A good number of the machine builders we supply want a floor-standing six-axis robot arm for handling and stacking heavy goods, to build into their own cells. Plan on 200 a year. It has to carry 200 kg, rated at the tool flange, with a reach of 2,570 mm from the turning axis to the wrist centre. It should swing at least 140° each way at 55°/s or better, with 45°/s at shoulder and elbow and 80°/s at the wrist. Repeatability within ±0.3 mm. Count on 1.5 million lifts to full reach, and it must hold its load when the power drops.

Their floors and lifting gear are planned for 1,106 kg. The foot must stay inside a 1,000 mm square, and they'll shift it with a fork-lift whose tines are 150 x 60 mm. The floor plates already exist: eight M20 anchors, in pairs 110 mm apart across the diagonals, 485 mm out from the centre. So do the grippers: a 50 H7 centring bore, a 10 H7 dowel and six M10 on a 140 mm circle. The gripper also needs 24 V with one input and one output. The supply is three-phase 400 V, 9.6 kW, from a separate cabinet. It works indoors, and IP40 is enough. Cables wear out, so people must be able to change them without unbolting the arm from the floor.

We machine and assemble, and a foundry pours for us. We can't grind gear teeth, and our mill holds about 0.13 mm between seats that are cut in different set-ups. Keep both in mind.

---

## What 200 kg at 2,570 mm asks of the shoulder

I set the shoulder 400 mm ahead of the turning axis, with a 900 mm lower arm. The wrist centre lies 1,231 mm ahead of the elbow and 330 mm above it. The lower arm leans 85° at most, so the level reach is 400 + 900 × sin 85° + √(1,231² + 330²) = 2,571 mm. A forearm 6 mm shorter would miss the 2,570 by 5.

The flange is 275 mm beyond the wrist centre. At full stretch the payload alone puts 200 × 9.81 × 2.45 = 4,810 N·m on the shoulder. With the arm's own weight I estimate 9,450 N·m. The largest suitable reducer class is rated at 7,000 N·m.

| Way to carry the shoulder load | Result at full stretch | Verdict |
|---|---|---|
| Bigger drive alone | 9,450 × 0.908 rad/s ÷ 0.8 = 10.7 kW | over the 9.6 kW supply |
| Parallel linkage, elbow drive moved to the shoulder | takes 99 kg off the elbow, 870 N·m; 8,580 left | still over 7,000 |
| Counterweight 0.7 m behind the shoulder | 3,880 ÷ (9.81 × 0.7) = 565 kg | half the mass allowance |
| Coil spring pulling on the arm's rear lug | gives 3,880 N·m; 5,570 left | chosen |

## The balancer

A spring housing swings on trunnions 955 mm behind the shoulder. Its rod pulls on a pin 280 mm behind the shoulder. As the arm leans 85° forward, the rod draws out 267 mm.

The spring has 23 mm wire, is 206 mm across and has 13.5 working coils, which gives 34.5 N/mm. With 135 mm of preload the force rises from 4.7 to 13.9 kN. At full stretch it acts on a 280 mm lever, at about 620 MPa in the wire.

The worst place is not full stretch. At 45° of lean the spring gives only 1,700 N·m, and the drive must hold about 6,450 N·m (estimate).

## Six joints on their reducers' own bearings

Bought cycloidal reducers have low backlash and main bearings that carry the joint, so no joint needs a second support. Motor torque is the rated value at 80 % efficiency. At full speed the motor's power limits it, on A2 to 7,500 × 0.8 ÷ 0.908 = 6,610 N·m. Holding loads use estimated link masses.

| Axis | Speed, °/s | Motor, rpm | To hold, N·m | Joint rating, N·m | Motor gives, N·m |
|---|---|---|---|---|---|
| A1 | 63 | 2,000 | none | 4,900 | 5,330 |
| A2 | 52 | 1,760 | 6,450 | 7,000 | 7,810 |
| A3 | 52 | 1,670 | 4,390 | 5,200 | 5,390 |
| A4 | 94 | 2,540 | 610 | 1,190 | 1,240 |
| A5 | 101 | 2,690 | 610 | 1,200 | 1,220 |
| A6 | 133 | 2,240 | none | 770 | 770 |

A4's reducer is far stronger in torque than it needs to be. Its tilting moment settles the size: about 3,300 N·m at rest, against 7,050 allowed.

Every motor has a brake. A2's holds 72 × 203.5 = 14,650 N·m, more than the load even without the spring.

## Cables through the turning axis

A loop round the outside for ±160° would need about 2 m of moving cable. I send the cores up the middle instead, in a 68 mm bore. That needs a hollow A1 reducer with its motor beside it, driving through a 26:90 gear pair.

The cores twist over 330 mm, 160 ÷ 0.33 = 485° a metre. The screened pairs bear 600.

We can't grind teeth, so both gears are hobbed to size in tempered 42CrMo4 and then nitrocarburised. There is no quench to distort them.

## A wrist that stays narrow

A motor in line with A5 would reach at least 240 + 245 = 485 mm from the centreline. I lay it across the forearm's fork, 300 mm back, and drive A5 by an 8 mm pitch toothed belt. The belt cover ends at 300 mm. The wrist hangs on one cheek.

## Iron below, aluminium above

Base, turret and lower arm are iron. From the elbow on, the castings are A356. In iron the elbow housing alone would add about 80 kg and 500 N·m at the worst lean, nearly all of A2's spare 550.

| Pieces | Material | Process |
|---|---|---|
| Base | cast iron | sand cast, milled |
| Turret, lower arm | ductile iron | sand cast with cores, milled |
| Elbow housing, roll band, forearm, belt cover, wrist body, balancer housing | A356 | sand cast, milled |
| Tool flange, rod pin, trunnion pins | 42CrMo4 | turned, drilled |
| A1 gears | 42CrMo4 | turned, hobbed |
| Balancer spring | spring steel | coiled, shot peened |
| Balancer rod; guide tube, spring plate, cable tube | hardened shaft steel; C45 | turned |
| Rod eye | C45 | milled |
| Stop sector and heel, balancer lid | S355 | plate, cut and machined |
| Panel, door, brackets | S235 | laser cut, bent where needed |
| Spring liner, bell mouth | acetal | rolled sheet, turned |

At 200 a year, patterns and cores suit the hollow links. They ask for draft, 1° on the main walls of the lower arm and elbow housing, and 4 mm of stock on machined faces. Reducer and motor seats are H7. Pilots centre the links and dowels clock them.

Motors, reducers, bearings, seals, belt, buffers, clamps and connectors are bought. Reducer screw patterns must be checked against the supplier's drawings before any casting is drilled.

## Hard stops

A1 to A3 have stops just beyond the controlled range, with polyurethane pads that are renewed after a hard hit. At A2, peak torque plus load presses (17,500 + 5,570) ÷ 0.27 = 85 kN on the steel sector. A4 to A6 have no hard stops.

## Wiring, assembly and service

Two sockets sit on a panel at the base's rear. The harness clamp is on a bracket fixed to that panel, so panel and clamp draw out together while the arm stands. Conduit runs round the turret and up the lower arm, and open loops pass the elbow and wrist. An M12 socket at the wrist serves the gripper.

A tray closes the base's underside. With straight edges it would leave gaps of up to 25 mm at the feet, so its edge follows their inner walls, 3 mm off the cast iron. A bead of sealant round the whole edge closes the rest. The tray stays on when cables are changed.

Assembly goes upward: base and A1 reducer, turret, A2 reducer, lower arm, A2 motor, balancer, A1 motor, elbow, forearm, wrist, belt, harness. The spring is closed in a press. A jack screw in the housing's end then holds it while the rod pin goes in or out.

## Check against the brief

| Target | Verdict |
|---|---|
| 200 kg at the flange | holding torque not shown yet: A2 holds 6,450 of 7,000 N·m, and that 8 % margin rests on estimated masses, so the pieces must be weighed and the sum redone before release; castings and joint bearings in motion to be tested |
| Reach 2,570 mm | met: 2,571 level, at the 85° limit |
| Swing and speeds | met by range and gearing: ±160°; 63, 52 and at least 94°/s; missed when shoulder and elbow lift 200 kg together, as the supply then holds both to about 37°/s at worst, against 45 asked, see 9.6 kW |
| ±0.3 mm | to be tested |
| 1.5 million full lifts | to be tested; the spring's stress swings by about 410 MPa and relies on peening |
| Holds without power | met by brake ratings: A2 14,650 N·m against 9,450 without the spring; A3 50 × 192.4 = 9,620 against 4,390; A4 and A5 at least 16 × 160 = 2,560 against 610 |
| 1,106 kg | missed: about 1,270 kg estimated, of which motors and reducers are 501; at least 164 kg must come out, mainly from the iron castings, at a cost in stiffness and strength to be worked out. Until then the buyer's present gear must not lift it, nor the present floors carry it |
| 1,000 mm square | met: 904 mm |
| Tines 150 x 60 mm | met: openings 174 x 76 mm |
| Floor plate, gripper face, 24 V signals | met: eight 22 mm holes, 485 mm out and 110 apart; 50 H7, 10 H7 and six M10 on 140 mm; 24 V, 0 V, one input and one output on the M12 socket |
| 400 V, 9.6 kW | met with a power cap, which shoulder and elbow need when they lift together: at full speed A2 alone can draw 6,450 × 0.908 ÷ 0.8 = 7.3 kW, and A3 adds 5.0, before the tenth or so that motors and drives lose. The controller caps the total at 9.6 kW, which holds both to about 52 × 9.6 × 0.9 ÷ 12.3 = 37°/s at worst; to be tested |
| IP40 | missed: tray and sealant close the base's underside, but the 6 mm weep holes, and the 8 mm wide weep grooves under the A4 and A6 motors, let a 1 mm wire in. They need mesh finer than 1 mm; whether leaked grease still drains through it must be tried |
| Cable change in place | met: the cores draw down the tube and out of the connector box's 244 x 154 mm mouth, with tray and anchors left on |
| 200 a year, no tooth grinding | suits the chosen processes |
| 0.13 mm between set-ups | missed at A2, A3, A6 and the roll band, and not yet settled at A4 and A5, see below |

Weak spots that I accept or must settle:

- The A2, A3 and A6 motor pilots must lie within 0.07 mm of their reducer seats, and the roll band's spigot within 0.07 mm of its pilot. Our mill holds 0.13, so these need a boring mill or gauging of every piece. A4's motor pilot and reducer seat, and A5's two input bearing seats, are also cut from opposite sides. The model places A4's two only from A3's seat, each in a 0.15 mm zone, so they can lie 0.15 apart, and it sets no position limit for A5's. How well each pair must line up has to be worked out and added.
- A load centred more than about 280 mm beyond the flange uses up A2's reserve; at full speed about 80 mm does.
- The open cable loops bend tightly at the ends of the ranges. They are wear parts, and a cell that works there needs a dress pack.
- The lower arm's A3 stop lug comes near yield in its root fillet under peak torque (estimate, to be tested). Its root must be thickened, clear of the elbow's dogs, to bear peak torque plus load, (11,000 + 4,390) ÷ 0.242 = 64 kN, and the blow of an overrun at full speed, which is still to be worked out.

Open points, which the model below doesn't show yet:

- Hold up release: mass, A2's holding torque, A3 lug, alignment limits at A4 and A5.
- Due before the first delivery: mesh for the weep holes and grooves.
- For the buyer: is 37°/s enough when shoulder and elbow lift 200 kg together?

design.py (build123d, millimetres) builds the pieces and their assembly, and ends with product, the parts list, where each made piece names the folder of its shop programs. Its other words: bodies: what moves as one, the first standing still; joins: how the copies of a body hold; joints: a tree, each at 0 in the pose drawn; loops: pins that close a linkage; couples: gears, screws, belts and cables; springs: their two ends; order: each copy with the way it comes from, and how far; show: about six seconds of the product at work; stands: false if it is held, hung or bolted down; mounted: what a wall, door or bench holds; yearly: how many are made in a year; spec: the ratings, loads, sizes and flows of such a product; drives: what moves each axis; tools: tool points with their payload; unit: two parts of one bought reducer or screw; harnesses: wires and cables with their ends, holds and runs, cut to length; tolerances: datums, sizes and fits that matter, by piece. Part 1 of 4:

FILE: design.py
"""Six-axis industrial arm: 200 kg payload, 2570 reach. The arm points to -y; A1 to A6 count from the floor."""

import math
from functools import cache
from typing import NamedTuple

from build123d import *


# ---------------------------------------------------------------- axes
SHOULDER_OFFSET = 400
SHOULDER_HEIGHT = 690
ARM_LENGTH = 900
ELBOW_OFFSET = 330
FOREARM_LENGTH = 1231  # the wrist centre reaches 2571 with A2 at its limit of 85 degrees
WRIST_LENGTH = 275

# ---------------------------------------------------------------- shop sizes
STOCK = 4  # on machined faces of castings
ROOT = 6  # fillet at the foot of cast ribs and bosses
LEAD = 1  # lead-in chamfer of seats and spigots
PLAY = 0.04  # comes off a spigot or shaft that slips into its seat
DRAFT = 1.5  # degrees, on the walls that a pattern forms
PRESS = 0.04  # interference of a bought ring, bush or seal in its seat
IN_LINE, AXIS_TO_AXIS = 0.07, 0.15  # position zones of a casting's seats; the controller is calibrated to the axes as made
TOOLING_HOLE = 9  # holds a casting on the machine's fixture
PORT_THREAD = (10, 1)  # of the screw plugs
CORD, GROOVE_DEPTH, GROOVE_WIDTH = 3, 2.4, 4  # O-rings
DOWEL, DOWEL_LENGTH, DOWEL_CLEAR = 10, 20, 10.3  # ISO 2338; the pilot centres a link and the dowel clocks it
ZERO_NOTCH, ZERO_ANGLE = 8, -35  # an axis is at zero when a key of this width drops into the notches of both its links
# thread: pitch, tap drill, clearance hole, head of ISO 4762, its key, counterbore
METRIC = {3: (0.5, 2.5, 3.4, 5.5, 2.5, 6.5), 4: (0.7, 3.3, 4.5, 7, 3, 8), 5: (0.8, 4.2, 5.5, 8.5, 4, 10), 6: (1, 5, 6.6, 10, 5, 11), 8: (1.25, 6.8, 9, 13, 6, 14),
          10: (1.5, 8.5, 11, 16, 8, 17), 12: (1.75, 10.2, 13.5, 18, 10, 20), 16: (2, 14, 17.5, 24, 14, 26), 20: (2.5, 17.5, 22, 30, 17, 33)}
PITCH, TAP_DRILL, CLEAR, HEAD, HEX_KEY, SINK = ({d: row[k] for d, row in METRIC.items()} for k in range(6))


def polar(r, angle):
    return r * math.cos(math.radians(angle)), r * math.sin(math.radians(angle))


def ring(circle, count, start=0):
    return tuple(polar(circle / 2, start + 360 * k / count) for k in range(count))


def groups(circle, middles, count, step):
    """Holes on a circle, in groups about the middle angles."""
    return tuple(polar(circle / 2, middle + (k - (count - 1) / 2) * step) for middle in middles for k in range(count))


# ---------------------------------------------------------------- bought drives: sizes of their class, to be held against the supplier's drawings
class Reducer(NamedTuple):
    """Cycloidal reducer. z = 0 is the face of the case flange that bears on the housing; the carrier looks toward +z."""
    flange: float
    spigot: float
    carrier: float
    back: float  # length of the spigot
    thick: float  # of the flange
    face: float  # z of the carrier's face
    bore: float
    pinion: float
    spur: float  # width of the spur gears, one on each crank
    screw: int
    sunk: float  # depth of the case screws' counterbores
    case_holes: tuple
    carrier_holes: tuple  # (thread, places)
    face_ring: float  # bore of the O-ring on the carrier's face, inside the screws
    dowel: tuple
    cranks: tuple = (90, 210, 330)


THIRDS = (30, 150, 270)
A1_REDUCER = Reducer(486, 430, 380, 90, 24, 44, 130, 0, 0, 12, 0, ring(462, 24, 7.5), ((16, groups(336, (227,), 5, 10)), (16, groups(336, (107, 347), 5, 10))), 305, polar(168, 47))  # RV-500CA frame
A2_REDUCER = Reducer(395, 353, 315, 62, 40, 88, 40, 30, 18, 12, 13, ring(374, 32), ((16, groups(250, THIRDS, 6, 12)), (16, groups(176, THIRDS, 2, 22))), 146, polar(125, 74))  # RV-700N frame
A3_REDUCER = Reducer(370, 322, 290, 40, 40, 88, 40, 30, 14, 12, 13, ring(346, 24, 7.5), ((12, groups(240, THIRDS, 6, 12)), (16, groups(176, THIRDS, 2, 22))), 146, polar(120, 194))  # RV-450E frame
A4_REDUCER = Reducer(295, 255, 222, 50, 35, 63, 30, 22, 12, 12, 0, ring(276, 24, 7.5), ((12, groups(180, THIRDS, 5, 17)),), 140, polar(90, 90))  # RV-380N frame
A5_REDUCER = Reducer(221, 186, 160, 18, 24, 52, 40, 22, 10, 8, 9, ring(204, 16), ((10, groups(126, THIRDS, 4, 22)),), 100, polar(67, 90))  # RV-125N frame
A6_REDUCER = Reducer(189, 156, 140, 18, 22, 50, 30, 22, 10, 8, 9, ring(173, 16), ((12, tuple((u, v) for u in (-30, 0, 30) for v in (-45, 45))),), 60, polar(55, 165), (0, 180))  # RV-80N frame


class Motor(NamedTuple):
    """Servo motor with brake and encoder. z = 0 is the flange's face; the shaft points to -z, the socket to +x."""
    size: float
    length: float
    pilot: float
    circle: float
    screw: int
    flange: float
    shaft: float
    reach: float  # of the shaft
    key: float
    end_screw: int
    hub: float  # of the input gear, where the lip seal runs
    seal: tuple  # outside, width, depth of its seat's floor under the flange
    socket: float  # z of the socket
    ties: tuple  # the bosses along the brake; the wrist motor's first two lie on the socket's side

    @property
    def rear(self):
        """z of the brake's end."""
        return round(0.885 * self.length)


A2_MOTOR = Motor(180, 440, 114.3, 200, 12, 18, 35, 79, 10, 12, 60, (80, 8, 80), 245, ring(174, 4, 28))
MAIN_MOTOR = A2_MOTOR._replace(length=395)
WRIST_MOTOR = Motor(130, 245, 110, 145, 8, 13, 22, 40, 6, 8, 35, (52, 7, 19), 75, groups(124, (0, 180), 2, 56))
MOTOR_PILOT, SHAFT_COLLAR, KEY_HEIGHT = 4, 6, 3
# under the heads of the draw screws, which are tightened to 40 and 12 N m: bore, bore of the steel ring, outside, thickness, height of the lip over it
BONDED_SEALS = {12: (12.7, 14.6, 18, 1.5, 0.22), 8: (8.7, 10.6, 14, 1, 0.15)}
SOCKET_HEIGHT, ANGLE_SOCKET_HEIGHT, PLUG_LENGTH, PLUG_THREAD = 34, 20, 36, 10

# ---------------------------------------------------------------- base
BASE_HEIGHT, BASE_FOOT_R, BASE_TOP_R, BASE_WALL, BASE_LIFT = 226, 328, 304, 11, 8
FOOT_REACH, FOOT_WIDTH, FOOT_TIP, FOOT_ROOT = 548, 220, 55, 86
FOOT_ANGLES = (45, 135, 225, 315)
ANCHORS, FOOT_PIN = ((485, -55), (485, 55)), ((505, 0),)  # in each foot; two feet are pinned to the floor plate
FORK_POCKET = (250, 424, 94, 170)  # clear opening: x from, x to, z from, z to
FORK_POCKET_LENGTH, FORK_POCKET_WALL = 230, 20
SUMP_FLOOR, SUMP_UNDERSIDE = 132, 122  # under the A1 reducer
BOX_WIDTH, BOX_HEIGHT, BOX_BACK, BOX_RIM = 280, 190, 390, 18  # connector box
TRAY, TRAY_FOOT_R = 2, 314  # carries the cables' free loop under the base; at the feet its edge stays 3 off the cast wall, and a bead of sealant closes the gap
PANEL, PLATE = 4, 3  # connector plate, light brackets
A1_RANGE, A1_STOP_R, A1_LUG, A1_LUG_Z = (-160, 160), 344, 64, (136, 236)  # the stop lug's width, underside and top
A1_LUG_FOOT, A1_LUG_FLARE = 150, 24  # width of its root on the drum, and radius of the flare to it
# The stops lie behind the controller's limits. An overrun at speed crushes a pad, which is then renewed; the lug bears the 140 kN of it.
A1_BUFFER = (64, 32, 50)
ZERO_PIN_AT = ((-289, 0),)  # A1 is at zero when a pin drops through the turret's flange into the base

# ---------------------------------------------------------------- turret
LUG_RING_R, LUG_COUNT, LUG_GAP, LUG_UNDERSIDE, DOG_UNDERSIDE = 333, 20, 26, 242, 204
LUG_BACK = LUG_RING_R - 17  # the lugs are little thicker than the flange that feeds them
TURRET_UNDERSIDE, NECK_R, DECK_UNDERSIDE, DECK, MOTOR_DECK, WALL = 266, 276, 330, 370, 380, 12
DRUM_R, DRUM_FAR, DRUM_NEAR = 208, -92, 94
CASE_X, MOTOR_X = 52, -150  # reducer and motor faces of A2 and A3
MOTOR_PLATE, GREASE_WALL, PORT_X = 24, 8, 3
GUSSET, GUSSETS = 18, (-90, -8, 76)  # under the shoulder
KNEE = 24  # under the far cheek
PEDESTAL_RIB, PEDESTAL_RIBS = 14, ((-310, 570), (-266, 570), (-218, 655))  # thickness; front face and top of each
EYE_WAY = ((100, 400), (50, 445, 40), (50, 570, 40), (100, 615))  # the rod eye swings through this hollow in the pedestal's rear rib: x, z, radius
GEAR_MODULE, PINION_TEETH, CENTRE_TEETH, GEAR_WIDTH, BACKLASH = 2.5, 26, 90, 25, 0.1  # the pinion has 8 of rim over its keyway
A1_CENTRES, A1_MOTOR_ANGLE = GEAR_MODULE * (PINION_TEETH + CENTRE_TEETH) / 2, 180
PINION_BORE = GEAR_MODULE * (PINION_TEETH + 2) + 4  # the pinion passes the deck on its motor
TUBE_D, TUBE_BORE, TUBE_END = 75, 68, 108  # cable tube
TUBE_SEAL, GEAR_BEARING = (95, 10), (95, 10)  # outside and width of the lip seal and of the 6815 bearing on it
BALANCER_X, TRUNNION_Y, CHEEK_GAP, CHEEK = 85, 555, 256, 42
NEAR_CHEEK, FAR_CHEEK = BALANCER_X + CHEEK_GAP / 2 + CHEEK, BALANCER_X - CHEEK_GAP / 2 - CHEEK  # outer faces
TRUNNION_D, TRUNNION_SEAT, TRUNNION_CAP = 60, 80, 160
A2_RANGE, STOP_R, SECTOR_ANGLES = (-85, 35), 270, (62, 136)
SECTOR_X, SECTOR_PLATE, SECTOR_WIDTH = 84, 40, 48  # its face on the arm's bosses, its thickness, and its radial width
HEEL_ANGLES = (SECTOR_ANGLES[0], 106)  # a second plate widens the sector's rear end, whose buffer stands clear of the rod eye
A2_BUFFER_X = (SECTOR_X - SECTOR_PLATE / 2, SECTOR_X - 1.5 * SECTOR_PLATE)
BUFFER_D, BUFFER, BUFFER_PLATE = 50, 30, 4  # the screw bears on the plate, 18 under the struck face

# ---------------------------------------------------------------- lower arm, from A2
ARM_HUB_X, ARM_INNER, ARM_OUTER, ARM_TOP_OUTER, ARM_PADS = 96, 135, 247, 223, 253
ARM_FOOT_R, ARM_TOP_R, ARM_FRONT_R, ARM_BACK_R = 203, 170, 660, 4500
ARM_WALL = 10
ARM_WEB_X = 166  # the screws' faces, in the floor of both recesses
ROD_PIN, ROD_LUG_R, ROD_LUG_X, ROD_PIN_SEAT, ROD_PIN_D = (280, -30), 60, 108, 50, 40
PIN_PAD, ROD_BOSS, CLAMP_PAD, ARM_TOP_RIM = 98, 88, (92, 48, 8), 362
SECTOR_BOSSES, SECTOR_BOSS = (70, 100), 66
SECTOR_PILLAR = 56  # behind each boss
A3_RANGE, A3_STOP_R = (-80, 105), 242
STOP_LUG, STOP_LUG_Y, STOP_LUG_TIP, A3_BUFFER_X = 36, 24, -10, 28
STOP_LUG_FOOT, STOP_LUG_FLARE_X = 76, 75  # width of the lug's root on the wall, and where it starts to widen
STOP_PILLAR = 56  # behind the lug

# ---------------------------------------------------------------- elbow, from A3
ELBOW_R, ELBOW_FAR, ELBOW_NEAR, HEAD_R, HEAD_TOP, HEAD_PAD = 200, -148, 80, 151, 176, 144
ELBOW_EDGE, ELBOW_BACK = 10, 53  # radius of its edges; the angle at which its back leaves the drum
ELBOW_FLANK = ((ELBOW_NEAR - 1, 188, 50), (-ELBOW_FAR, 300, 80))  # the near flank leans out from the drum to the head: x, z, radius
WINDOWS_X, WINDOW_WIDTH, WINDOW_Z = (-97, -4), 46, (70, 168)
DOG_X, DOG_WIDTH, DOG_REACH, DOG_TIP, DOG_ROOT = 37, 54, 266, 46, 106
A4_CASE_Y, A4_MOTOR_Y = -260, -140
BAND_D, BAND_LENGTH, BAND_PILOT = 330, 85, 230
CONE_HOLES, CONE_DOWEL = groups(280, (0, 90, 180, 270), 2, 30), (0, 140)

# ---------------------------------------------------------------- forearm and wrist, from the wrist centre
CONE_END = FOREARM_LENGTH + A4_CASE_Y - BAND_LENGTH
CONE = ((160, CONE_END - 20), (113, 665), (100, 455))  # one arc: radius, y
CONE_HOLLOW = ((85, 400), (85, 520), (96, 660), (113, 760), (107, CONE_END - 60), (107, CONE_END + 10))
CONE_FLANGE, SCALLOP_R = 30, 16  # under and round the screws' heads
FORK_R, FORK_WALL, FORK_FRONT, FORK_BACK, FORK_NEAR = 122, 30, 270, 383, 102
CHEEK_OUTER, CHEEK_INNER, BELT_FLOOR, BELT_ROOM, BELT_ROOM_R, COVER_HEIGHT = -280, -201, -240, 320, 107, 20
BELT_PITCH, BELT_TEETH, BELT_WIDTH, SMALL_PULLEY, LARGE_PULLEY, BELT_CENTRES, BELT_X = 8, 110, 20, 30, 40, 299.73, -268
SLIDE, SLIDE_HOLES = 12, tuple((u, v) for u in (-32, 32) for v in (-83, 83))
SLIDE_ENDS, SLIDE_R = (-84, 117), 96  # from the motor's axis; it shuts the motor's window at every belt tension
WRIST_HUB_R, WRIST_HUB_X, WRIST_DRUM_R, WRIST_FLAT, WRIST_STEP, WRIST_NOSE_R = 120, -105, 132, 114, -128, 108
A6_CASE_Y, A6_MOTOR_Y = -190, -55
TOOL_FACE_D, TOOL_CIRCLE, TOOL_PILOT = 176, 140, 50

# ---------------------------------------------------------------- balancer, from its trunnion toward the rod pin
BALANCER_R, BALANCER_BORE, BALANCER_END, BALANCER_MOUTH, BALANCER_SQUARE, LID = 115, 214, -315, 425, 240, 25
ROD_D, EYE_R, EYE_WIDTH, EYE_LENGTH, ROD_SHOULDER, SPRING_SEAT = 40, 46, 40, 90, -250, -282
GUIDE_D, GUIDE_LENGTH, GUIDE_FLANGE, GUIDE_SCREWS = 56, 300, 12, ring(74, 4, 45)  # the rod's guide tube
GUIDE_BUSH, WIPER = (44, 30), (50, 5)  # outside, length
# 34.5 N/mm: 4.7 kN with the arm upright, and 13.9 kN and 620 MPa at full stretch
SPRING_OUTER, SPRING_WIRE, SPRING_COILS, SPRING_PRELOAD = 206, 23, 13.5, 135
LID_CORNER = (36, 30)  # bevel, and radius of its blends
LID_PILOT, LID_SPIGOT, LID_RECESS = 224, 3, 7  # the recess centres the spring
BALANCER_FLOOR, JACK_BOSS, JACK_LENGTH = 12, 14, 50
LINER, LINER_WRAP, LINER_START = 2, 357, BALANCER_END + BALANCER_FLOOR + 12
LINER_LENGTH = BALANCER_MOUTH + LID_SPIGOT - LINER_START  # the lid shuts it in; when warm, it grows into the fillet at the floor
SPRING_LENGTH = BALANCER_MOUTH + LID_RECESS - SPRING_SEAT
LID_HOLES = tuple((su * u, sv * v) for u, v in ((102, 68), (68, 102)) for su in (-1, 1) for sv in (-1, 1))

# ---------------------------------------------------------------- conduit
CONDUIT_D, BUNDLE_D, CLAMP_HEIGHT, CLAMP_FOOT, STANDOFF, CLAMP_HOLES = 43, 36, 60, 9, 76, ((-32, 0), (32, 0))  # a clamp's x runs along the conduit
CLIP_SCREWS, CLIP_HEIGHT, CLIP_SEAT = ((-20, 0), (20, 0)), 14, 12  # two-part clamp blocks; their y runs along the cable
BASE_CLIP_BORE, MOTOR_CLIP_BORE = 19, 8
GLAND_THREAD, GLAND_HEIGHT, GLAND_SEAT, GLAND_NUT = 40, 27, 8, 7  # holds the conduit on the cable guide's floor
SOCKET_AXES, MOTOR_PINS = (("A1", "A2", "A3"), ("A4", "A5", "A6")), 12
CABLE_D, WRIST_CABLE_D = {4: 13.5, 1: 9.5}, 12  # over the jacket, by the mm2 of the main cores; the one cable of A5, A6 and tool
RAIL, RAIL_WIDTH, RAIL_Z, RAIL_START, RAIL_BEND, RAIL_TURN = 8, 40, 428, 160, 530, 45


# ================================================================ planes and features
def right(x, y=0, z=0):
    return Plane((x, y, z), x_dir=(0, 1, 0), z_dir=(1, 0, 0))


def left(x, y=0, z=0):
    return Plane((x, y, z), x_dir=(0, 1, 0), z_dir=(-1, 0, 0))


def front(y, x=0, z=0):
    return Plane((x, y, z), x_dir=(1, 0, 0), z_dir=(0, -1, 0))


def back(y, x=0, z=0):
    return Plane((x, y, z), x_dir=(1, 0, 0), z_dir=(0, 1, 0))


def up(z, x=0, y=0):
    return Plane((x, y, z), x_dir=(1, 0, 0), z_dir=(0, 0, 1))


def down(z, x=0, y=0):
    return Plane((x, y, z), x_dir=(1, 0, 0), z_dir=(0, 0, -1))


def flipped(plane):
    return Plane(plane.origin, x_dir=plane.x_dir, z_dir=-plane.z_dir)


def shifted(plane, u=0, v=0, turn=0):
    """The plane with its origin at u, v, turned about its normal."""
    c, s = polar(1, turn)
    return Plane(plane.origin + plane.x_dir * u + plane.y_dir * v, x_dir=plane.x_dir * c + plane.y_dir * s, z_dir=plane.z_dir)


def radial(plane, r, angle, height=0):
    """A plane on a drum of radius r about the plane's normal, looking outward."""
    at_angle = shifted(plane, turn=angle).offset(height)
    return Plane(at_angle.origin + at_angle.x_dir * r, x_dir=plane.z_dir, z_dir=at_angle.x_dir)


def outline(*corners, bevel=False):
    """A face through corners (u, v) or (u, v, radius); with bevel, each rounding is its chord."""
    points, runs = [Vector(c[0], c[1]) for c in corners], []
    for k, (corner, p) in enumerate(zip(corners, points)):
        if len(corner) == 2:
            runs.append((p,))
            continue
        a, b = (points[k - 1] - p).normalized(), (points[(k + 1) % len(points)] - p).normalized()
        half, r = math.acos(a.dot(b)) / 2, corner[2]
        runs.append((p + a * (r / math.tan(half)), p + (a + b).normalized() * (r / math.sin(half) - r), p + b * (r / math.tan(half))))
    edges = []
    for before, run in zip(runs[-1:] + runs, runs):
        if (run[0] - before[-1]).length > 1e-6:
            edges.append(Edge.make_line(before[-1], run[0]))
        if len(run) == 3:
            edges.append(Edge.make_line(run[0], run[2]) if bevel else Edge.make_three_point_arc(*run))
    face = Face(Wire(edges))
    return face if face.normal_at().Z > 0 else -face


def oblong(u0, u1, v0, v1, r=0):
    return outline(*[(u, v, r) if r else (u, v) for u, v in ((u0, v0), (u1, v0), (u1, v1), (u0, v1))])


def centred(width, height, r=0):
    return oblong(-width / 2, width / 2, -height / 2, height / 2, r)


def stadium(u0, u1, r):
    return oblong(u0 - r, u1 + r, -r, r, r)


def octagon(width, height, corner, *radius):
    u, v = width / 2, height / 2
    half = ((u, corner - v), (u, v - corner), (u - corner, v), (corner - u, v))
    return outline(*[(side * a, side * b, *radius) for side in (1, -1) for a, b in half])


def discs(d, *places):
    return [Face(Wire.make_circle(d / 2, up(0, *p))) for p in places or [(0, 0)]]


def pad(plane, sketch, amount, mode=Mode.ADD, edge=0, draft=0):
    """Extrudes a sketch from a plane, in the part that is being built; edge rounds the far rim, and draft narrows it."""
    faces = sketch if isinstance(sketch, list) else sketch.faces()
    if not edge and not draft:
        return extrude([plane * f for f in faces], amount=abs(amount), dir=plane.z_dir * math.copysign(1, amount), mode=mode)
    solids = [Solid.extrude(f, (0, 0, amount)) for f in faces]
    solids = [plane * (s.draft(s.faces().sort_by(Axis.Z)[1:-1], Plane.XY, math.copysign(draft, amount)) if draft else s) for s in solids]
    return add([s.fillet(edge, s.faces().sort_by(Axis(plane.origin, plane.z_dir * amount))[-1].edges()) if edge else s for s in solids], mode=mode)


def pocket(plane, sketch, amount, edge=0, draft=0):
    return pad(plane, sketch, amount, Mode.SUBTRACT, edge, draft)


def spin(plane, profile, mode=Mode.ADD, bevel=False):
    """Revolves corners (radius, height) about a plane's normal, in the part that is being built."""
    section = Plane(plane.origin, x_dir=plane.x_dir, z_dir=-plane.y_dir) * outline(*profile, bevel=bevel)
    return revolve(section, Axis(plane.origin, plane.z_dir), mode=mode)


def blend(casting, radius=ROOT):
    """Rounds the inside corners where the last feature meets a casting."""
    rims = [(face, set(face.edges())) for face in casting.faces()]

    def hollow(edge):
        sides = [face.normal_at(edge @ 0.5) for face, rim in rims if edge in rim]
        return len(sides) == 2 and sides[0].dot(sides[1]) < 0.98 and casting.part.is_inside(edge @ 0.5 + (sides[0] - sides[1]).normalized() * 0.3)

    fillet(casting.edges(Select.NEW).filter_by(hollow), radius)


class Recess(NamedTuple):
    """A milled face or seat. The plane lies at its mouth and looks out of the metal; size is a diameter or (width, height, radius)."""
    name: str
    plane: Plane
    size: object
    depth: float
    fit: bool = False  # finished to size, with a lead-in
    through: bool = False
    island: float = 0  # a spigot that is left standing

    def solids(self):
        if isinstance(self.size, tuple):
            return [Solid.extrude(self.plane * centred(*self.size), self.plane.z_dir * -self.depth)]
        r = self.size / 2
        mouth = [(r + LEAD, 0), (r, -LEAD)] if self.fit else [(r, 0)]
        middle = [(self.island / 2, -self.depth), (self.island / 2, 0)]
        return [self.plane * Solid.revolve(Plane.XZ * outline(*middle, *mouth, (r, -self.depth)), 360, Axis.Z)]


class Holes(NamedTuple):
    """Drilled holes. The plane lies at their mouths; thread is (diameter, pitch, depth), sink (diameter, depth)."""
    name: str
    plane: Plane
    places: tuple
    d: float
    depth: float
    through: bool = True
    thread: tuple = None
    sink: tuple = None
    cone: float = 0  # of a sink that a twist drill leaves
    reamed: bool = False

    def solids(self):
        steps = [s for s in (self.sink, self.thread and self.thread[::2], (self.d, self.depth)) if s]
        profile, z = [(0, 0)], 0
        for d, depth in steps:
            if depth > z:
                profile, z = profile + [(d / 2, -z - self.cone * (z > 0)), (d / 2, -depth)], depth
        hole = Solid.revolve(Plane.XZ * outline(*profile, (0, -z)), 360, Axis.Z)
        return [shifted(self.plane, *p) * hole for p in self.places]


CENTRE = ((0, 0),)


def facing(name, plane, size):
    return Recess(name, plane.offset(STOCK + 1), size, STOCK + 1)


def tapped(name, plane, places, d, grip, through=False):
    """Threads for screws that reach grip deep, or through a wall of that thickness."""
    thread = grip if through else math.ceil(grip + 1.5 * PITCH[d])
    return Holes(name, plane, places, TAP_DRILL[d], thread if through else math.ceil(thread + 2 * PITCH[d]), through, (d, PITCH[d], thread))


def grease_port(plane, places, wall, name="grease port"):
    """For a taper plug of DIN 906."""
    return Holes(name, plane, places, 9, wall, True, (*PORT_THREAD, wall if wall < 17 else 12))


def tooling(plane, places, depth, sunk=0, sink=16):
    return Holes("tooling holes", plane, places, TOOLING_HOLE, depth, sink=(sink, sunk) if sunk else None, cone=0.3 * (sink - TOOLING_HOLE))


def pin_holes(name, plane, places, depth, through=False, d=DOWEL):
    return Holes(name, plane, places, d, depth, through, reamed=True)


def zero_notch(axis, rim, r, angle):
    """Milled into a rim from radius r outward, in the set-up that makes the joint's seat."""
    return Recess(f"{axis} zero notch", shifted(rim, *polar(r + 11, angle), turn=angle), (22, ZERO_NOTCH, 3), 5)


def case_seat(axis, plane, reducer, depth, grip):
    return [Recess(f"{axis} case seat", plane, reducer.spigot, depth, fit=True, through=True),
            tapped(f"{axis} case screws", plane, reducer.case_holes, reducer.screw, grip)]


def dowel_hole(face, place):
    """In the link that lies on a face with a dowel."""
    return Holes("dowel hole", flipped(shifted(face, *place)), CENTRE, DOWEL_CLEAR, DOWEL_LENGTH / 2 + 2, through=False)


def carrier_pilot(axis, case, reducer):
    """Pilot and dowel hole of the link that a carrier drives; case is the reducer's own plane."""
    face = case.offset(reducer.face)
    return [Recess(f"{axis} carrier pilot", flipped(face).offset(4), reducer.carrier, 4, fit=True), dowel_hole(face, reducer.dowel)]


def carrier_seat(axis, case, reducer, web):
    return [*carrier_pilot(axis, case, reducer), *[Holes(f"{axis} carrier screws", case.offset(reducer.face + web), places, CLEAR[d], web) for d, places in reducer.carrier_holes]]


def motor_holes(motor):
    return ring(motor.circle, 4, 45)


def motor_seat(axis, plane, motor, face, wall):
    """Face, pilot, lip seal's seat and threads of a motor that is in line with its reducer."""
    outside, width, floor = motor.seal
    apart = floor > wall  # the seal sits in a wall of its own, beyond a dry room
    mouth = floor - width - 2 if apart else 6
    return [facing(f"{axis} motor face", plane, face),
            Recess(f"{axis} motor pilot", plane, motor.pilot, wall + 1 if apart else mouth, fit=True, through=apart),
            *[facing(f"{axis} seal boss", plane.offset(-mouth), outside + 24)] * apart,
            Recess(f"{axis} seal seat", plane.offset(-mouth), outside, floor - mouth, fit=True),
            Recess(f"{axis} input bore", plane.offset(-floor), motor.hub + 8, 12, through=True),
            tapped(f"{axis} motor screws", plane, motor_holes(motor), motor.screw, wall if apart else 17, through=apart)]


def weep_groove(axis, plane, motor, angle):
    """Leads what passes the lip seal out from under the motor's flange."""
    return Recess(f"{axis} weep groove", shifted(plane, *polar(motor.pilot / 2 + 8, angle), turn=angle), (28, 8, 3), 6)


def machine(cuts):
    """Takes the machined features off the part that is being built."""
    if cuts:
        add([solid for cut in cuts for solid in cut.solids()], mode=Mode.SUBTRACT)


# ================================================================ base
A1_CASE = up(BASE_HEIGHT)
BOX_FACE = back(BOX_BACK, 0, BASE_LIFT + BOX_HEIGHT / 2)
BOX_HOLES = tuple((u * (BOX_WIDTH - BOX_RIM) / 2, v * (BOX_HEIGHT - BOX_RIM) / 2) for u in (-0.9, 0, 0.9) for v in (-1, 1))
BONDING_FACE = right(A1_LUG / 2, -A1_STOP_R, 168)
EARTH_BOSS = back(246, 85, 150)  # faces the connector box's mouth
TRAY_HOLES = groups(2 * BASE_FOOT_R - BASE_WALL - 1, (0, 90, 180, 270), 2, 26)
SEAL_SEAT_Z = SUMP_FLOOR - 12
A1_DRAIN = radial(Plane.XY, 320, 123, SUMP_FLOOR + 14)
FEET = [shifted(up(0), turn=a) for a in FOOT_ANGLES]
BASE_CUTS = [
    *[tooling(flipped(foot).offset(STOCK), FOOT_PIN, FOOT_TIP + 5 + STOCK, sunk=12, sink=22) for foot in FEET],
    *[facing("foot", flipped(shifted(foot, 410)), (296, FOOT_WIDTH + 20, 12)) for foot in FEET],
    facing("A1 case face", A1_CASE, 512),
    *case_seat("A1", A1_CASE, A1_REDUCER, 22, 21),
    facing("seal boss", up(SUMP_FLOOR + 1), 120),
    Recess("tube seal seat", up(SUMP_FLOOR + 1), TUBE_SEAL[0], SUMP_FLOOR + 1 - SEAL_SEAT_Z, fit=True),
    Recess("tube bore", up(SEAL_SEAT_Z), TUBE_D + 8, 8, through=True),
    *[Holes("anchor holes", foot.offset(FOOT_TIP + 6), ANCHORS, CLEAR[20], FOOT_TIP + 6, sink=(42, 8)) for foot in FEET],
    tapped("connector plate screws", BOX_FACE, BOX_HOLES, 6, 9),
    *[pin_holes("floor pin hole", foot.offset(FOOT_TIP + 1), FOOT_PIN, FOOT_TIP + 1, through=True, d=16) for foot in FEET[:2]],
    pin_holes("A1 zero pin hole", up(BASE_HEIGHT - 3), ZERO_PIN_AT, 7),
    tapped("bonding screw", BONDING_FACE, CENTRE, 8, 16),
    tapped("tray screws", down(BASE_LIFT), TRAY_HOLES, 4, 8),
    tapped("earth screw", EARTH_BOSS, CENTRE, 6, 11),
    grease_port(A1_DRAIN, CENTRE, 16)]


@cache
def base_casting():
    x0, x1, z0, z1 = FORK_POCKET
    top, wall = BASE_HEIGHT - 3, FORK_POCKET_WALL
    with BuildPart() as room:  # open to the floor
        spin(Plane.XY, [(0, -10), (BASE_FOOT_R - BASE_WALL + 2, -10), (BASE_TOP_R - BASE_WALL, top - 12, 8), (250, top - 12, 6), (246, top - 36, 6),
                        (230, top - 44, 6), (230, SUMP_UNDERSIDE, 10), (62, SUMP_UNDERSIDE), (56, SUMP_UNDERSIDE - 9), (0, SUMP_UNDERSIDE - 9)])
        for side in (-1, 1):
            flank = [(side * x1, 400), (side * (x0 - BASE_WALL), 400), (side * (x0 - BASE_WALL), 120), (side * 222, 100)]
            pocket(up(z0 - BASE_WALL), outline(*flank, *[(x, -y) for x, y in flank[::-1]]), top)
        pad(BOX_FACE.offset(1), centred(BOX_WIDTH - 2 * BOX_RIM, BOX_HEIGHT - 2 * BOX_RIM, 12), -135)
        # two ribs carry the stop lug's flanks on to the sump, and its root is cored out between them
        pocket(front(-220), outline((-42, A1_LUG_Z[0]), (42, A1_LUG_Z[0]), (56, top - 42), (100, top), (-100, top), (-56, top - 42)), 100)
        pad(up(A1_LUG_Z[0]), outline((-24, -246, 8), (-9, -301, 8), (9, -301, 8), (24, -246, 8)), 72)
        pocket(EARTH_BOSS, discs(24), -45)
        pocket(A1_DRAIN, discs(40), -100)
    with BuildPart() as foot:
        pad(up(-STOCK), oblong(270, FOOT_REACH + 1, -FOOT_WIDTH / 2 - 1, FOOT_WIDTH / 2 + 1, 35), FOOT_ROOT + 2 * STOCK, draft=DRAFT)
        pad(front(200), outline((260, -10), (560, -10), (560, FOOT_TIP), (480, FOOT_TIP, 100), (260, FOOT_ROOT + 1)), 400, Mode.INTERSECT)
        fillet([edge for edge in foot.edges() if edge.bounding_box().min.Z > 0 and edge.length < FOOT_WIDTH - 20], ROOT)
        for side in (-1, 1):  # lightening pockets
            pocket(up(-STOCK), oblong(328, 452, side * 6, side * (FOOT_WIDTH / 2 - BASE_WALL), 12), 52, edge=6)
            pocket(up(-STOCK), oblong(330, 392, side * 8, side * (FOOT_WIDTH / 2 - BASE_WALL - 2), 12), 61, edge=6)
        pocket(up(-STOCK), outline((463, -30, 8), (512, -30, 8), (512, -96, 8), (537, -96, 16), (537, 96, 16), (512, 96, 8), (512, 30, 8), (463, 30, 8)), 47, edge=5)
        pad(up(-STOCK), discs(34, *FOOT_PIN), 50)
        pad(front(9), outline((300, 70), (430, 58), (340, 105, 120), (300, 185)), 18)  # gusset
        blend(foot)
    with BuildPart() as haunches:  # from the drum onto the fork pockets' roofs
        spin(Plane.XY, [(BASE_TOP_R - 4, z1 + wall - 2), (BASE_TOP_R + 34, z1 + wall - 2), (BASE_TOP_R + 6, z1 + wall + 3, 22), (BASE_TOP_R - 1, top - 10)])
        pad(up(z1), centred(2 * x1, FORK_POCKET_LENGTH), top, Mode.INTERSECT)
    with BuildPart() as base:
        spin(Plane.XY, [(0, BASE_LIFT), (BASE_FOOT_R, BASE_LIFT), (BASE_TOP_R, top, 12), (252, top), (250, BASE_HEIGHT + STOCK), (0, BASE_HEIGHT + STOCK)])
        with PolarLocations(0, len(FOOT_ANGLES), FOOT_ANGLES[0]):
            add(foot.part)
        blend(base)
        pad(front(FORK_POCKET_LENGTH / 2), oblong(-x1 - wall, x1 + wall, z0 - wall, z1 + wall, 8), FORK_POCKET_LENGTH)
        add(haunches.part)
        pad(BOX_FACE, centred(BOX_WIDTH, BOX_HEIGHT, 10), -130)
        tip = -A1_STOP_R - A1_BUFFER[0] / 2
        pad(right(-A1_LUG / 2), outline((-264, A1_LUG_Z[0]), (tip, A1_LUG_Z[0], 14), (tip, A1_LUG_Z[1], 3), (-264, A1_LUG_Z[1], 6)), A1_LUG)  # lug of the A1 stop
        blend(base, 3)
        flare = [(A1_LUG / 2, -A1_STOP_R), (A1_LUG / 2, -BASE_TOP_R - 2, A1_LUG_FLARE), (A1_LUG_FOOT / 2, 12 - BASE_TOP_R, 10), (A1_LUG_FOOT / 2, -258, 10)]
        pad(up(A1_LUG_Z[0]), outline(*flare, *[(-u, *rest) for u, *rest in flare[::-1]]), A1_LUG_Z[1] - A1_LUG_Z[0])
        pad(A1_DRAIN, discs(36), -20)
        add(room.part, mode=Mode.SUBTRACT)
        pocket(A1_DRAIN.offset(-16), discs(18), -95)  # way from the sump to its drain plug
        for side in (-1, 1):  # ways for a fork-lift's tines
            pocket(front(400), oblong(side * x0, side * x1, z0, z1, 6), 800)
            pocket(front(FORK_POCKET_LENGTH / 2 - 25), oblong(side * (x0 - 14), side * (x1 + 8), z0, z1 + 8, 8), FORK_POCKET_LENGTH - 50)  # relieved behind the mouths
            pocket(up(z1), outline((side * 256, -118, 4), (side * 280, -70, 40), (side * 292, 0, 200), (side * 280, 70, 40), (side * 256, 118, 4)), top - 14 - z1)
        spin(Plane.XY, [(0, SUMP_FLOOR + 1 + STOCK), (54, SUMP_FLOOR + 1 + STOCK), (56, SUMP_FLOOR), (220, SUMP_FLOOR, 4), (220, BASE_HEIGHT - 21), (0, BASE_HEIGHT - 21)], Mode.SUBTRACT)  # grease sump
    return base.part


def make_base():
    with BuildPart() as base:
        add(base_casting())
        machine(BASE_CUTS)
    return base.part


# ================================================================ turret
A2_CASE = right(CASE_X, -SHOULDER_OFFSET, SHOULDER_HEIGHT)
A2_SEAT = left(MOTOR_X, -SHOULDER_OFFSET, SHOULDER_HEIGHT)
A2_AXIS = A2_CASE.offset(-CASE_X)
DRUM_BACK, A2_DRAIN = A2_SEAT.offset(MOTOR_X - DRUM_FAR), ((0, 178),)
MOTOR_DECK_PLANE = shifted(up(MOTOR_DECK), turn=A1_MOTOR_ANGLE)
A1_SEAT = shifted(MOTOR_DECK_PLANE, A1_CENTRES, turn=-90)
A1_SCREW_SEATS = (MOTOR_DECK - 17, DECK + 3)  # the group beside the motor is sunk under its flange; the other two stand on bosses
A1_WEBS = [z - BASE_HEIGHT - A1_REDUCER.face for z in A1_SCREW_SEATS]
GUIDE_HOLES = ((0, -54), (0, 54))
TRUNNION_FACES = (right(NEAR_CHEEK + 2, TRUNNION_Y, SHOULDER_HEIGHT), left(FAR_CHEEK - 2, TRUNNION_Y, SHOULDER_HEIGHT))
TRUNNION_HOLES = ring(130, 8)
RAIL_FACE, RAIL_HOLES = right(NEAR_CHEEK, RAIL_START, RAIL_Z), ((20, 0), (70, 0))
FAR_CLAMP = left(FAR_CHEEK, 385, RAIL_Z)
GUARD_FACE, GUARD_HOLES = shifted(right(NEAR_CHEEK, 200, 488), turn=180), ((14, -16), (14, 16))
# the buffers are met one degree past the ends of each range
BUFFER_ANGLES = ((SECTOR_ANGLES[1] - A2_RANGE[0] + 1, -1), (SECTOR_ANGLES[0] - A2_RANGE[1] - 1, 1))


def buffer_face(plane, r, angle, way, behind):
    """A buffer's seat: parallel to the plane's radius at that angle, so far behind it, and looking that way round."""
    spoke = shifted(plane, *polar(r, angle), turn=angle)
    return Plane(spoke.origin, x_dir=spoke.x_dir, z_dir=spoke.y_dir * way).offset(-behind)


A1_BUFFERS = [buffer_face(up(DOG_UNDERSIDE + A1_BUFFER[1] / 2), A1_STOP_R, 270 - end - way, way, A1_LUG / 2 + A1_BUFFER[2]) for end, way in zip(A1_RANGE, (-1, 1))]
A2_BUFFERS = [buffer_face(A2_AXIS.offset(x), STOP_R, angle, way, BUFFER) for x, (angle, way) in zip(A2_BUFFER_X, BUFFER_ANGLES)]
DOG_Y = round(A1_BUFFERS[0].origin.Y)
TURRET_CUTS = [
    tooling(up(TURRET_UNDERSIDE + 16), (polar(290, -27), *groups(580, (180,), 8, 16)), 17),
    facing("dog", down(DOG_UNDERSIDE, 0, DOG_Y), (104, 84, 10)),
    facing("A1 carrier face", down(TURRET_UNDERSIDE), 410),
    *carrier_pilot("A1", A1_CASE, A1_REDUCER),
    *[Holes("A1 carrier screws", up(MOTOR_DECK), places, CLEAR[d], MOTOR_DECK - seat + web, sink=(spot_face, MOTOR_DECK - seat))
      for (d, places), seat, web, spot_face in zip(A1_REDUCER.carrier_holes, A1_SCREW_SEATS, A1_WEBS, (32, 38))],
    facing("A1 motor face", shifted(MOTOR_DECK_PLANE, 92), (304, 204, 20)),
    Recess("A1 motor pilot", A1_SEAT, MAIN_MOTOR.pilot, MOTOR_PILOT + GROOVE_DEPTH, fit=True),
    Recess("pinion bore", A1_SEAT.offset(-MOTOR_PILOT - GROOVE_DEPTH), PINION_BORE, 21, through=True),
    Recess("cable tube seat", MOTOR_DECK_PLANE, TUBE_D + 2, 31, fit=True, through=True),
    tapped("A1 motor screws", A1_SEAT, motor_holes(MAIN_MOTOR), 12, 17),
    tapped("cable guide screws", MOTOR_DECK_PLANE, GUIDE_HOLES, 6, 12),
    facing("drum rim", A2_CASE.offset(DRUM_NEAR - CASE_X), 2 * DRUM_R + 6),
    Recess("A2 case face", A2_CASE.offset(DRUM_NEAR - CASE_X), A2_REDUCER.flange + 4, DRUM_NEAR - CASE_X),
    *case_seat("A2", A2_CASE, A2_REDUCER, 39, 23),
    zero_notch("A2", A2_AXIS.offset(DRUM_NEAR), 195, ZERO_ANGLE),
    *motor_seat("A2", A2_SEAT, A2_MOTOR, 270, MOTOR_PLATE),
    *[cut for face in TRUNNION_FACES for cut in (
        facing("trunnion face", face, TRUNNION_CAP + 14),
        Recess("trunnion seat", face, TRUNNION_SEAT, CHEEK + 3, fit=True, through=True),
        tapped("trunnion screws", face, TRUNNION_HOLES, 8, 16))],
    *[tapped("buffer screw", face, CENTRE, 8, 12) for face in A1_BUFFERS + A2_BUFFERS],
    pin_holes("A1 zero pin hole", up(TURRET_UNDERSIDE + 16), ZERO_PIN_AT, 15, through=True),
    tapped("rail screws", RAIL_FACE, RAIL_HOLES, 8, 14, through=True),
    tapped("guard screws", GUARD_FACE, GUARD_HOLES, 6, 14, through=True),
    tapped("clamp screws", FAR_CLAMP, CLAMP_HOLES, 6, 14, through=True),
    grease_port(up(DECK), (polar(100, 20),), 16),
    grease_port(radial(A2_AXIS, DRUM_R, 80, PORT_X), CENTRE, WALL + 2),  # vent
    grease_port(DRUM_BACK, A2_DRAIN, 76),
    Holes("weep hole", DRUM_BACK, ((40, 180),), 6, WALL + 2)]


def drum_rooms(axis, reducer, r, rim, far):
    """A wall close behind the spur gears keeps the grease in the reducer; the rest of the drum, to radius r, is dry.
    The plane lies on the joint's axis at x = 0 and looks toward +x; the wall meets the drum at x = rim."""
    floor, span, boss = CASE_X - reducer.back - reducer.spur - 8, reducer.carrier / 2 - 8, MOTOR_X + MAIN_MOTOR.seal[2]
    spin(axis, [(0, boss + 11), (38, boss + 11), (42, floor, 4), (span, floor, 8), (r, rim, 3), (r, CASE_X - 40, 3), (r - 20, CASE_X - 38), (0, CASE_X - 38)], Mode.SUBTRACT, bevel=True)
    spin(axis, [(0, MOTOR_X + MOTOR_PLATE), (119, MOTOR_X + MOTOR_PLATE, 4), (125, far + WALL, 6), (r - 2, far + WALL, 6), (r, rim - GREASE_WALL - 1, 6),
                (span + 2, floor - GREASE_WALL, 12), (52, floor - GREASE_WALL, 6), (49, boss - 10 - STOCK), (0, boss - 10 - STOCK)], Mode.SUBTRACT, bevel=True)

@cache
def turret_casting():
    near_inner, far_inner = NEAR_CHEEK - CHEEK, FAR_CHEEK + CHEEK
    crown = [(455, DECK_UNDERSIDE, 70), (718, 785, 94), (335, 785, 60)]
    crown_pocket = [(458, DECK + 10, 10), (560, 570, 20), (440, 630, 20), (465, 770, 10), (348, 770, 45)]
    with BuildPart() as room:  # the cored underside
        spin(Plane.XY, [(198, 250), (NECK_R - WALL, 250), (NECK_R - WALL, DECK - 14, 8), (188, DECK - 14, 8), (188, 300), (198, 285)], bevel=True)
        pocket(right(near_inner - WALL), oblong(-300, 300, DECK_UNDERSIDE - WALL, DECK), 100)
        pad(right(DRUM_FAR + WALL), outline((-208, 340), (-208, 640), (-545, 570), (-322, DECK + 14), (-262, DECK + 14), (-262, 340)), 45 - DRUM_FAR - 2 * WALL)
        pocket(A2_AXIS.offset(-100), discs(2 * DRUM_R - 6), 200)
        pocket(A1_SEAT, discs(PINION_BORE + 4 + 2 * WALL), -130)  # wall round the pinion's room
        # ribs carry the gussets and the far cheek's knee on to the ring of screws
        pocket(up(250), [oblong(x, x + GUSSET, -NECK_R, 0) for x in GUSSETS] + [oblong(FAR_CHEEK, FAR_CHEEK + KNEE, 20, NECK_R)], DECK - 250)
        for angle in (20, 55, 85, 150, 200, 320):
            pocket(shifted(up(250), turn=angle), oblong(0, NECK_R, -WALL / 2, WALL / 2), DECK - 250)
    with BuildPart() as near_cheek:
        pad(right(near_inner), outline((-37, DECK_UNDERSIDE), *crown, (282, 528, 130), (-37, 515, 85)), CHEEK, edge=8)
        pocket(front(500), outline((near_inner + 8, DECK_UNDERSIDE - 8), (NEAR_CHEEK + 1, DECK - 16, 70), (NEAR_CHEEK + 1, 420), (NEAR_CHEEK + 20, DECK_UNDERSIDE - 8)), 600)  # rounded underside
    bosses, half, drum = [], BUFFER_D / 2 + 2, DRUM_R - STOP_R
    for seat in A2_BUFFERS:  # a wedge under each buffer; its seat's x points away from the drum
        with BuildPart() as boss:
            pad(seat, outline((drum - 40, -half), (half, -half, half), (half, half, half), (drum - 40, half)), -80)
            pad(Plane(seat.location * front(40).location), outline((drum - 12, 0), (30, 0), (30, -16), (drum - 32, -80), (drum - 38, -74)), 80, Mode.INTERSECT)
        bosses.append(boss.part)
    with BuildPart() as turret:
        # flange with its ring of lugs
        spin(Plane.XY, [(0, TURRET_UNDERSIDE - STOCK), (200, TURRET_UNDERSIDE - STOCK), (200, TURRET_UNDERSIDE + 2), (LUG_BACK - 2, TURRET_UNDERSIDE + 2), (LUG_BACK, LUG_UNDERSIDE),
                        (LUG_RING_R, LUG_UNDERSIDE, 3), (LUG_RING_R, 277, 6), (296, 281), (NECK_R, 281, 6), (NECK_R, DECK), (0, DECK)])
        with PolarLocations(LUG_RING_R - 14, LUG_COUNT, 180 / LUG_COUNT + 9):
            with Locations((0, 0, LUG_UNDERSIDE)):
                Box(50, LUG_GAP, 2 * (TURRET_UNDERSIDE - LUG_UNDERSIDE), mode=Mode.SUBTRACT)
        pocket(right(near_inner), oblong(-300, 300, DECK_UNDERSIDE, DECK + 1), 100)
        # deck, with its gussets and the A1 motor's pad
        pad(up(DECK_UNDERSIDE), outline((DRUM_FAR, -362, 8), (100, -362, 20), (near_inner, -292, 20), (near_inner, 410), (FAR_CHEEK, 410), (FAR_CHEEK, 0), (DRUM_FAR, 0)), DECK - DECK_UNDERSIDE)
        pocket(up(DECK_UNDERSIDE), [outline((62, 285, 12), (near_inner - WALL, 210, 12), (near_inner - WALL, 394, 12), (62, 394, 12)),
                                    outline((108, -268, 10), (108, -342, 10), (near_inner - WALL, -284, 10), (near_inner - WALL, -208, 10))], 26, edge=6)
        for x in GUSSETS:
            pad(right(x), outline((-250, 276), (-312, 276), (-358, DECK_UNDERSIDE + 1), (-250, DECK_UNDERSIDE + 1)), GUSSET)
        pad(MOTOR_DECK_PLANE.offset(STOCK), oblong(-52, A1_CENTRES + 93, -93, 93, 20), -20)
        blend(turret)
        for place in A1_REDUCER.carrier_holes[1][1]:
            pad(up(DECK - 2), discs(32, place), A1_SCREW_SEATS[1] + STOCK - DECK + 2)
        # the far cheek stands on a knee, and the dog of the A1 stop ties the deck to the flange beside it
        pad(right(FAR_CHEEK), outline((240, 274), (318, 274), (410, DECK_UNDERSIDE), (410, DECK), (240, DECK)), KNEE)
        blend(turret, 3)
        flanks = [[(*tuple(face.from_local_coords((way * u, 0, 0)))[:2], 4) for u in (-37, 37)] for face, way in zip(A1_BUFFERS, (1, -1))]
        pad(up(DOG_UNDERSIDE - STOCK), outline(*flanks[0], *flanks[1]), DECK_UNDERSIDE - DOG_UNDERSIDE + 2 * STOCK)
        # pedestal and shoulder drum
        slope = [(-570, 576), (-326, DECK - 2)]
        pad(right(DRUM_FAR), outline(*slope, (-196, DECK - 2), (-196, 680)), 45 - DRUM_FAR)
        blend(turret)
        pad(right(40), outline(*slope, (-304, DECK - 2), (-548, 576)), DRUM_NEAR - 42)
        for y, top in PEDESTAL_RIBS:
            pad(right(40), oblong(y, y + PEDESTAL_RIB, DECK - 2, top), DRUM_NEAR - 48)
            blend(turret, 3)
        pocket(front(PEDESTAL_RIBS[-1][0]), outline(*EYE_WAY), -PEDESTAL_RIB)
        spin(A2_AXIS, [(0, MOTOR_X - STOCK), (128, MOTOR_X - STOCK), (134, DRUM_FAR, 10), (DRUM_R - 1.5, DRUM_FAR, 12), (DRUM_R, 0), (DRUM_R - 1.5, DRUM_NEAR + STOCK), (0, DRUM_NEAR + STOCK)])
        add(bosses)
        # cheeks of the balancer
        add(near_cheek.part)
        pad(right(far_inner), outline((296, DECK_UNDERSIDE), *crown, (296, 590, 200)), -CHEEK, edge=8)
        pad(right(FAR_CHEEK), outline((195, DECK - 2), (306, DECK - 2), (306, 470)), KNEE)  # the knee runs on over the deck
        pocket(right(near_inner), outline((-22, DECK + 10, 10), *crown_pocket, (296, 514, 140), (-22, 500, 70)), CHEEK - 14, edge=6)
        pocket(right(far_inner), outline((316, DECK + 10, 10), *crown_pocket, (316, 590, 200)), 14 - CHEEK, edge=6)
        for face in TRUNNION_FACES:
            pad(face.offset(STOCK), discs(TRUNNION_CAP + 6), -12)
            spin(face, [(54, -CHEEK - 3), (55, -28, 6), (81, -28, 6), (82, -CHEEK - 3)], Mode.SUBTRACT, bevel=True)
        pad(right(NEAR_CHEEK - 1, TRUNNION_Y - 115, SHOULDER_HEIGHT - 42), discs(36), 5, edge=2)
        add(room.part, mode=Mode.SUBTRACT)
        drum_rooms(A2_AXIS, A2_REDUCER, DRUM_R - WALL, -16, DRUM_FAR)
        pad(DRUM_BACK.offset(-WALL / 2), oblong(-14, 14, A2_DRAIN[0][1] - 13, DRUM_R - 6, 10), -59)  # carries the drain across the dry room
        # grease room of the A1 gears
        spin(Plane.XY, [(0, 250), (148, 250), (146, DECK - 16, 8), (54, DECK - 16), (50, MOTOR_DECK - 30), (0, MOTOR_DECK - 30)], Mode.SUBTRACT, bevel=True)
        pocket(A1_SEAT.offset(-26), discs(PINION_BORE + 4), -76)
        pad(A1_SEAT.offset(-20), discs(26, *motor_holes(MAIN_MOTOR)), -14)  # bosses that keep the motor's screws out of the grease
    return turret.part


def make_turret():
    with BuildPart() as turret:
        add(turret_casting())
        machine(TURRET_CUTS)
    return turret.part


# ================================================================ lower arm
ARM_CASES = (right(CASE_X), right(CASE_X, 0, ARM_LENGTH))
ARM_FACE = Plane((ARM_OUTER, 0, 0), x_dir=(0, 1, 0), z_dir=(ARM_LENGTH, 0, ARM_OUTER - ARM_TOP_OUTER))  # leans in toward the elbow
ARM_WEB = ARM_WEB_X - CASE_X - A2_REDUCER.face
PIN_FACE, PIN_HOLES = right(ARM_PADS, *ROD_PIN), ring(74, 6)
SECTOR_HOLES = tuple(polar(STOP_R, a) for a in SECTOR_BOSSES)
ARM_CLAMPS = [shifted(right(ARM_PADS, y, z), turn=turn) for y, z, turn in ((45, 222, 92), (22, 640, 94), (0, ARM_LENGTH + 85, 90))]
EYE_BOSS = front(-74, 188, 385)
ARM_WINDOWS = ((75, 345), (75, 545))
A3_BUFFERS = [face(STOP_LUG_Y + side * STOP_LUG / 2, A3_BUFFER_X, ARM_LENGTH - A3_STOP_R + side * 6) for face, side in ((front, -1), (back, 1))]
ARM_CUTS = [
    tooling(right(ARM_OUTER), ((60, 345), (60, 545)), 40),
    *[cut for axis, case, reducer, r, reach in zip(("A2", "A3"), ARM_CASES, (A2_REDUCER, A3_REDUCER), (ARM_FOOT_R, 182), (140, 132)) for cut in (
        facing(f"{axis} hub rim", flipped(case.offset(ARM_HUB_X - CASE_X)), 2 * r + 6),
        Recess(f"{axis} case room", flipped(case.offset(ARM_HUB_X - CASE_X)), reducer.spigot + 12, CASE_X + reducer.face - 4 - ARM_HUB_X),
        zero_notch(axis, flipped(case.offset(ARM_HUB_X - CASE_X)), r - 9, -ZERO_ANGLE),
        *[Recess(f"{axis} screw face", shifted(case.offset(ARM_WEB_X + 2 * STOCK - CASE_X), *polar(reach / 2 + 36, angle), turn=angle), (reach - 72, reach + 14, 30), 2 * STOCK) for angle in THIRDS],
        *carrier_seat(axis, case, reducer, ARM_WEB),
        grease_port(case.offset(ARM_WEB_X + STOCK - CASE_X), CENTRE, 14))],
    facing("standoff seat", ARM_CLAMPS[2].offset(ARM_WEB_X - ARM_PADS), (92, 48, 10)),
    facing("rod pin face", PIN_FACE, 108),
    *[facing("clamp pad", face, (100, 56, 12)) for face in ARM_CLAMPS[:2]],
    facing("rod lug", left(ROD_LUG_X, *ROD_PIN), 96),
    Recess("rod pin seat", PIN_FACE, ROD_PIN_SEAT, ARM_PADS - ROD_LUG_X, fit=True, through=True),
    tapped("rod pin screws", PIN_FACE, PIN_HOLES, 8, 16),
    *[facing("sector boss", left(SECTOR_X, *p), SECTOR_BOSS + 4) for p in SECTOR_HOLES],
    *[tapped("sector screw", left(SECTOR_X, *p), CENTRE, 20, 30) for p in SECTOR_HOLES],
    *[tapped("clamp screws", face, CLAMP_HOLES, 6, 15) for face in ARM_CLAMPS[:2]],
    tapped("standoff screws", ARM_CLAMPS[2].offset(ARM_WEB_X - ARM_PADS), CLAMP_HOLES, 6, 10),  # they end short of the A3 grease room
    *[tapped("buffer screw", face, CENTRE, 8, 12) for face in A3_BUFFERS],
    tapped("lifting eye", EYE_BOSS, CENTRE, 16, 24)]


def arm_outline(inset=0):
    """Two hubs, joined by a hollow arc in front and a full one behind."""
    foot, top, edges, ends = Vector(0, 0), Vector(0, ARM_LENGTH), [], []
    for r in (ARM_FRONT_R, -ARM_BACK_R):
        a, b = r + ARM_FOOT_R, r + ARM_TOP_R
        z = (a * a - b * b + ARM_LENGTH ** 2) / (2 * ARM_LENGTH)
        centre = Vector(-math.sqrt(a * a - z * z), z)
        ends.append([centre + (hub - centre).normalized() * abs(r + inset) for hub in (foot, top)])
        edges.append(Edge.make_three_point_arc(ends[-1][0], centre + Vector(abs(r + inset), 0), ends[-1][1]))
    edges.append(Edge.make_three_point_arc(ends[0][0], (0, inset - ARM_FOOT_R), ends[1][0]))
    edges.append(Edge.make_three_point_arc(ends[0][1], (0, ARM_LENGTH + ARM_TOP_R - inset), ends[1][1]))
    face = Face(Wire(edges))
    return face if face.normal_at().Z > 0 else -face
